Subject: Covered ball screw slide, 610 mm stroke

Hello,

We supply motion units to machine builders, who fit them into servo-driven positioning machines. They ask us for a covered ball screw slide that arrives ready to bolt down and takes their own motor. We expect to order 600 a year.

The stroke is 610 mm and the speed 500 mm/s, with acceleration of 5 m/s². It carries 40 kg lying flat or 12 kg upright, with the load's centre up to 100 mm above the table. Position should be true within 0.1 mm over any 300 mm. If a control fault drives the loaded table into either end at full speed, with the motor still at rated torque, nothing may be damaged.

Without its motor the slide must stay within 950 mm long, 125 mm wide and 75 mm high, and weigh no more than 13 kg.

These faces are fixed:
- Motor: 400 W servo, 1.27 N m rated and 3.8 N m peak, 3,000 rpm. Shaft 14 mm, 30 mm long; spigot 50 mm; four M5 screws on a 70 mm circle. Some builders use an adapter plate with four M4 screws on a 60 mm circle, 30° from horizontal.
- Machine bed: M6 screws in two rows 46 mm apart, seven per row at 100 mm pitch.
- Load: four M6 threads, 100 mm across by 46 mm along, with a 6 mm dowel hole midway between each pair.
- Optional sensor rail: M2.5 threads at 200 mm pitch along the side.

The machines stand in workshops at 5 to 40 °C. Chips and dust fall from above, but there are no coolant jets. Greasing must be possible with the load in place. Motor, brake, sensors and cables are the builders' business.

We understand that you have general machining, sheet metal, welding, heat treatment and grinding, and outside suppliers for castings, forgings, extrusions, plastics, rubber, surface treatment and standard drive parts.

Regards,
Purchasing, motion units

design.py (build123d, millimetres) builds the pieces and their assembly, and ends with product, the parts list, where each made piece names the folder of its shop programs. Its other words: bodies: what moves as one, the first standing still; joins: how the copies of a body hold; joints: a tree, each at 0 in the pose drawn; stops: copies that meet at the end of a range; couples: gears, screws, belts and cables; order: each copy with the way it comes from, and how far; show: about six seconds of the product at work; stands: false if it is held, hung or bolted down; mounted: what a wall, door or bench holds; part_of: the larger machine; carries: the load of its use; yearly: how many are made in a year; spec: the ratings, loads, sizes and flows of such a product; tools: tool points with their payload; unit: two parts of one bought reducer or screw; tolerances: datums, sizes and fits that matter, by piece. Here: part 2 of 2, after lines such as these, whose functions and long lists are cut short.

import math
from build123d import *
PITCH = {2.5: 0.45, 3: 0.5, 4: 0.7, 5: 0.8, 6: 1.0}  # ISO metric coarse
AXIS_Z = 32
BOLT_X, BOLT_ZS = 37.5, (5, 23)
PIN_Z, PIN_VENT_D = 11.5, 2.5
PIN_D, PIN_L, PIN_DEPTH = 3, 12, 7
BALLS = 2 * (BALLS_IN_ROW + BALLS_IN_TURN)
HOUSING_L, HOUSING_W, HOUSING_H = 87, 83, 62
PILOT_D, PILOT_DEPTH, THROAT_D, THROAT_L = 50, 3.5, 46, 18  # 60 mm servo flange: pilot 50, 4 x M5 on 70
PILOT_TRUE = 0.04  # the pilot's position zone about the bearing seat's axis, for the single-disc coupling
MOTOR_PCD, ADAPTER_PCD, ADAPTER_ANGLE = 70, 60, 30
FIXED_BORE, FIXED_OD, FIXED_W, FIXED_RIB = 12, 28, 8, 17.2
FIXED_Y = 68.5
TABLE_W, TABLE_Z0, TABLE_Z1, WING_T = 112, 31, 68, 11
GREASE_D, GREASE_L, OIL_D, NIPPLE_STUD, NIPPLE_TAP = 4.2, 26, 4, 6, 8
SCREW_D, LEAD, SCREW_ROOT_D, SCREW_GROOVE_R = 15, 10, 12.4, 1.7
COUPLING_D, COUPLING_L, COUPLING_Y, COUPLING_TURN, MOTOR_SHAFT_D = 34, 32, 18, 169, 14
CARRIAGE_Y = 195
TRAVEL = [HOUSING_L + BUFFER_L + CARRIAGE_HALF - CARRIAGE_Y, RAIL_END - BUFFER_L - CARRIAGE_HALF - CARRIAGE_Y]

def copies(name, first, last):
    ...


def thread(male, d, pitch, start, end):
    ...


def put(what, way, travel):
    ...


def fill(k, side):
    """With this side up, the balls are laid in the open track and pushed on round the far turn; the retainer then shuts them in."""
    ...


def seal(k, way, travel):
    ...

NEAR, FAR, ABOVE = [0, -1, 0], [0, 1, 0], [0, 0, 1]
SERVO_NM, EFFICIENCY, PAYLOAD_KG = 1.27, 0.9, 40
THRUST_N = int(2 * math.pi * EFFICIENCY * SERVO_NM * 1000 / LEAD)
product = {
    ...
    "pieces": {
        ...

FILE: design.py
        "Grease nipple": {"bought": "cup grease nipple M5, DIN 3405 A pattern", "material": "steel", "finish": "zinc steel", "grams": 1.6,
                          "threads": [thread(True, 5, PITCH[5], [0, 0, 0], [0, 0, -NIPPLE_STUD])]},
        "Cover screw": {"bought": "ultra-low head socket screw M4x8", "material": "steel", "finish": "blackened steel", "grams": 1,
                        "threads": [thread(True, 4, PITCH[4], [0, 0, 0], [0, 0, -8])]},
        "Guard screw": {"bought": "ultra-low head socket screw M4x8", "material": "steel", "finish": "blackened steel", "grams": 1,
                        "threads": [thread(True, 4, PITCH[4], [0, 0, 0], [0, 0, -8])]},
        "Spring washer": {"bought": "spring washer DIN 7980 M5", "material": "stainless steel", "finish": "stainless steel", "grams": 0.5},
        "Motor screw": {"bought": "ISO4762 M5x16", "finish": "stainless steel"},  # with a locking patch; only started until the motor is fitted
        "Rail screw": {"bought": "ISO4762 M4x20 12.9", "material": "steel", "finish": "nickel plated steel"},  # baked after plating; they take the buffers' blow
        "Cap screw": {"bought": "ISO10642 M4x12"},
        "Clamp screw": {"bought": "ISO4762 M4x12"},
        "Table screw": {"bought": "ISO4762 M6x12"},
        "Wiper screw": {"bought": "ISO7380 M3x18", "finish": "blackened steel"},
        "Return screw": {"bought": "ISO7380 M3x6", "finish": "blackened steel"},
        "Ring screw": {"bought": "ISO4026 M4x8", "finish": "blackened steel"},  # has a brass tip that spares the thread
        "Key pin": {"bought": "ISO2338 5x10"},
        "Lock screw": {"bought": "ISO4026 M3x4", "finish": "blackened steel"},  # has a brass tip that spares the thread
        "Rail dowel": {"bought": "ISO2338 3x12"},
        "Table dowel": {"bought": "ISO2338 5x10"},
        "Clip": {"bought": "DIN6799 6"},
    },
    "bodies": {
        "frame": ["Rail-1"],
        "spindle": ["Ball screw-1", *copies("Fixed bearing inner", 1, 2), "Free bearing inner-1", "Clip-1", *copies("Spacer", 1, 2),
                    "Lock nut-1", "Lock screw-1", "Motor hub-1", "Disc pack-1", "Shaft hub-1", *copies("Clamp screw", 1, 2)],
        "carriage": ["Block-1", "Ball nut-1", "Nut ring-1", "Ring screw-1", "Key pin-1", *copies("Ball", 1, 2 * BALLS),
                     *copies("Ball retainer", 1, 2), *copies("Return screw", 1, 4),
                     *copies("Return guide", 1, 4), *copies("Return cap", 1, 2), *copies("Wiper", 1, 2), *copies("Wiper plate", 1, 2),
                     *copies("Wiper screw", 1, 8), "Table-1", *copies("Table screw", 1, 4), *copies("Table dowel", 1, 2), "Grease nipple-1"],
    },
    "joins": [["Shaft hub-1", "Ball screw-1", "clamp"]],  # the nut ring and the fixing screws also take thread locker
    "joints": [
        {"name": "travel", "type": "slide", "on": "frame", "moves": "carriage", "at": [0, CARRIAGE_Y, AXIS_Z], "axis": FAR, "range": TRAVEL},
        {"name": "spindle", "type": "hinge", "on": "frame", "moves": "spindle", "at": [0, FIXED_Y + FIXED_W, AXIS_Z], "axis": FAR},
    ],
    # It is the screw that drives the carriage, 10 mm a turn
    "couples": [{"follows": "spindle", "drive": "travel", "ratio": -360 / LEAD, "between": ["Ball screw-1", "Ball nut-1"], "unit": True}],
    "stops": [{"joint": "travel", "at": TRAVEL[0], "between": ["Wiper plate-1", "Buffer-1"]},
              {"joint": "travel", "at": TRAVEL[1], "between": ["Wiper plate-2", "Buffer-3"]}],
    "tolerances": {"Motor housing": {"general": "ISO 2768-mK",
                                     "datums": [[0, HOUSING_L, BOLT_ZS[0] - AXIS_Z], [0, FIXED_Y + FIXED_W, FIXED_OD / 2],
                                                [BOLT_X, HOUSING_L - PIN_DEPTH / 2, PIN_Z - AXIS_Z]],
                                     "features": [{"at": [0, PILOT_DEPTH / 2, 0], "d": PILOT_D, "size": "H7", "position": PILOT_TRUE}]}},
    "tools": [{"on": "Table-1", "at": [0, CARRIAGE_Y, TABLE_Z1], "payload_kg": PAYLOAD_KG}],
    "carries": [{"on": ["Table-1"], "newtons": PAYLOAD_KG * 9.81}],
    "order": [
        *[{"group": f"return {k}", "steps": [{"put": [f"Return cap-{k}"]}, put(copies("Return guide", 2 * k - 1, 2 * k), way, 15)]}
          for k, way in ((1, FAR), (2, NEAR))],
        {"group": "runner", "steps": [
            {"put": ["Block-1"]},
            put(copies("Table dowel", 1, 2), ABOVE, 20),
            put(["Ball screw-1", "Ball nut-1"], FAR, 220),
            put("Key pin-1", ABOVE, 15),
            put("Nut ring-1", FAR, 630),
            put("Ring screw-1", [1, 0, 0], 20),
            put("@return 1", NEAR, 140),
            put(copies("Return screw", 1, 2), NEAR, 25),
            put("@return 2", FAR, 620),
            put(copies("Return screw", 3, 4), FAR, 25),
            *fill(1, -1),
            *fill(2, 1),
            *seal(1, NEAR, 140),
            *seal(2, FAR, 620)]},
        {"group": "head", "steps": [
            {"put": ["Motor housing-1"]},
            *[put([f"Fixed bearing outer-{k}", f"Fixed bearing inner-{k}"], FAR, 30) for k in (1, 2)],
            put("Bearing cap-1", FAR, 15),
            put(copies("Cap screw", 1, 4), FAR, 20),
            put(copies("Buffer", 1, 2), FAR, 20)]},
        {"group": "tail", "steps": [{"put": ["End plate-1"]}, put(copies("Buffer", 3, 4), NEAR, 15)]},
        {"group": "coupling", "steps": [
            {"put": ["Shaft hub-1", "Disc pack-1", "Motor hub-1"]},
            put("Clamp screw-1", [-math.sin(math.radians(COUPLING_TURN)), 0, math.cos(math.radians(COUPLING_TURN))], 25)]},
        {"group": "saddle", "steps": [{"put": ["Table-1"]}, put("Grease nipple-1", FAR, 20)]},
        {"put": ["Rail-1"]},
        put("@runner", NEAR, 770),
        put(copies("Rail dowel", 1, 2), NEAR, 15),
        put("Spacer-2", NEAR, 70),
        put("@head", NEAR, 90),
        # These come in through the open sides; the key reaches them through the flange
        *[{"put": [f"Rail screw-{k}", f"Rail screw-{k + 2}"], "path": [[0, -25, 0], [side, 0, 0]]} for k, side in ((1, -20), (2, 20))],
        put("Spacer-1", NEAR, 80),
        put("Lock nut-1", NEAR, 80),
        {"put": ["Lock screw-1"], "path": [[-8, 0, 8], [0, 0, 30]]},
        put(["Free bearing outer-1", "Free bearing inner-1"], FAR, 25),
        put("Clip-1", ABOVE, 20),
        put(copies("Rail dowel", 3, 4), FAR, 15),
        put("@tail", FAR, 40),
        put(copies("Rail screw", 5, 8), FAR, 25),
        put("@saddle", ABOVE, 40),
        put(copies("Table screw", 1, 4), ABOVE, 30),
        put("Cover-1", ABOVE, 30),
        put(copies("Cover screw", 1, 4), ABOVE, 15),
        put("@coupling", NEAR, 60),
        put("Clamp screw-2", [math.cos(math.radians(COUPLING_TURN)), 0, math.sin(math.radians(COUPLING_TURN))], 45),
        put("Guard-1", ABOVE, 60),
        put(copies("Guard screw", 1, 4), ABOVE, 15),
        put(copies("Spring washer", 1, 4), NEAR, 10),
        put(copies("Motor screw", 1, 4), NEAR, 20),
    ],
    "show": [{"move": {"travel": 560}, "seconds": 2}, {"move": {"travel": 260}, "seconds": 1.2},
             {"move": {"travel": -40}, "seconds": 1.6}, {"move": {"travel": 0}, "seconds": 1.2}],
    "spec": {"grams": 11600,
             "size": [None, TABLE_W, TABLE_Z1],
             "loads": [{"on": "Table-1", "newtons": THRUST_N, "way": FAR, "at": [0, CARRIAGE_Y, TABLE_Z1]},
                       {"joint": "spindle", "newton_metres": SERVO_NM}],
             "mates": [["Motor housing-1", f"PCD {MOTOR_PCD}"]]},
}
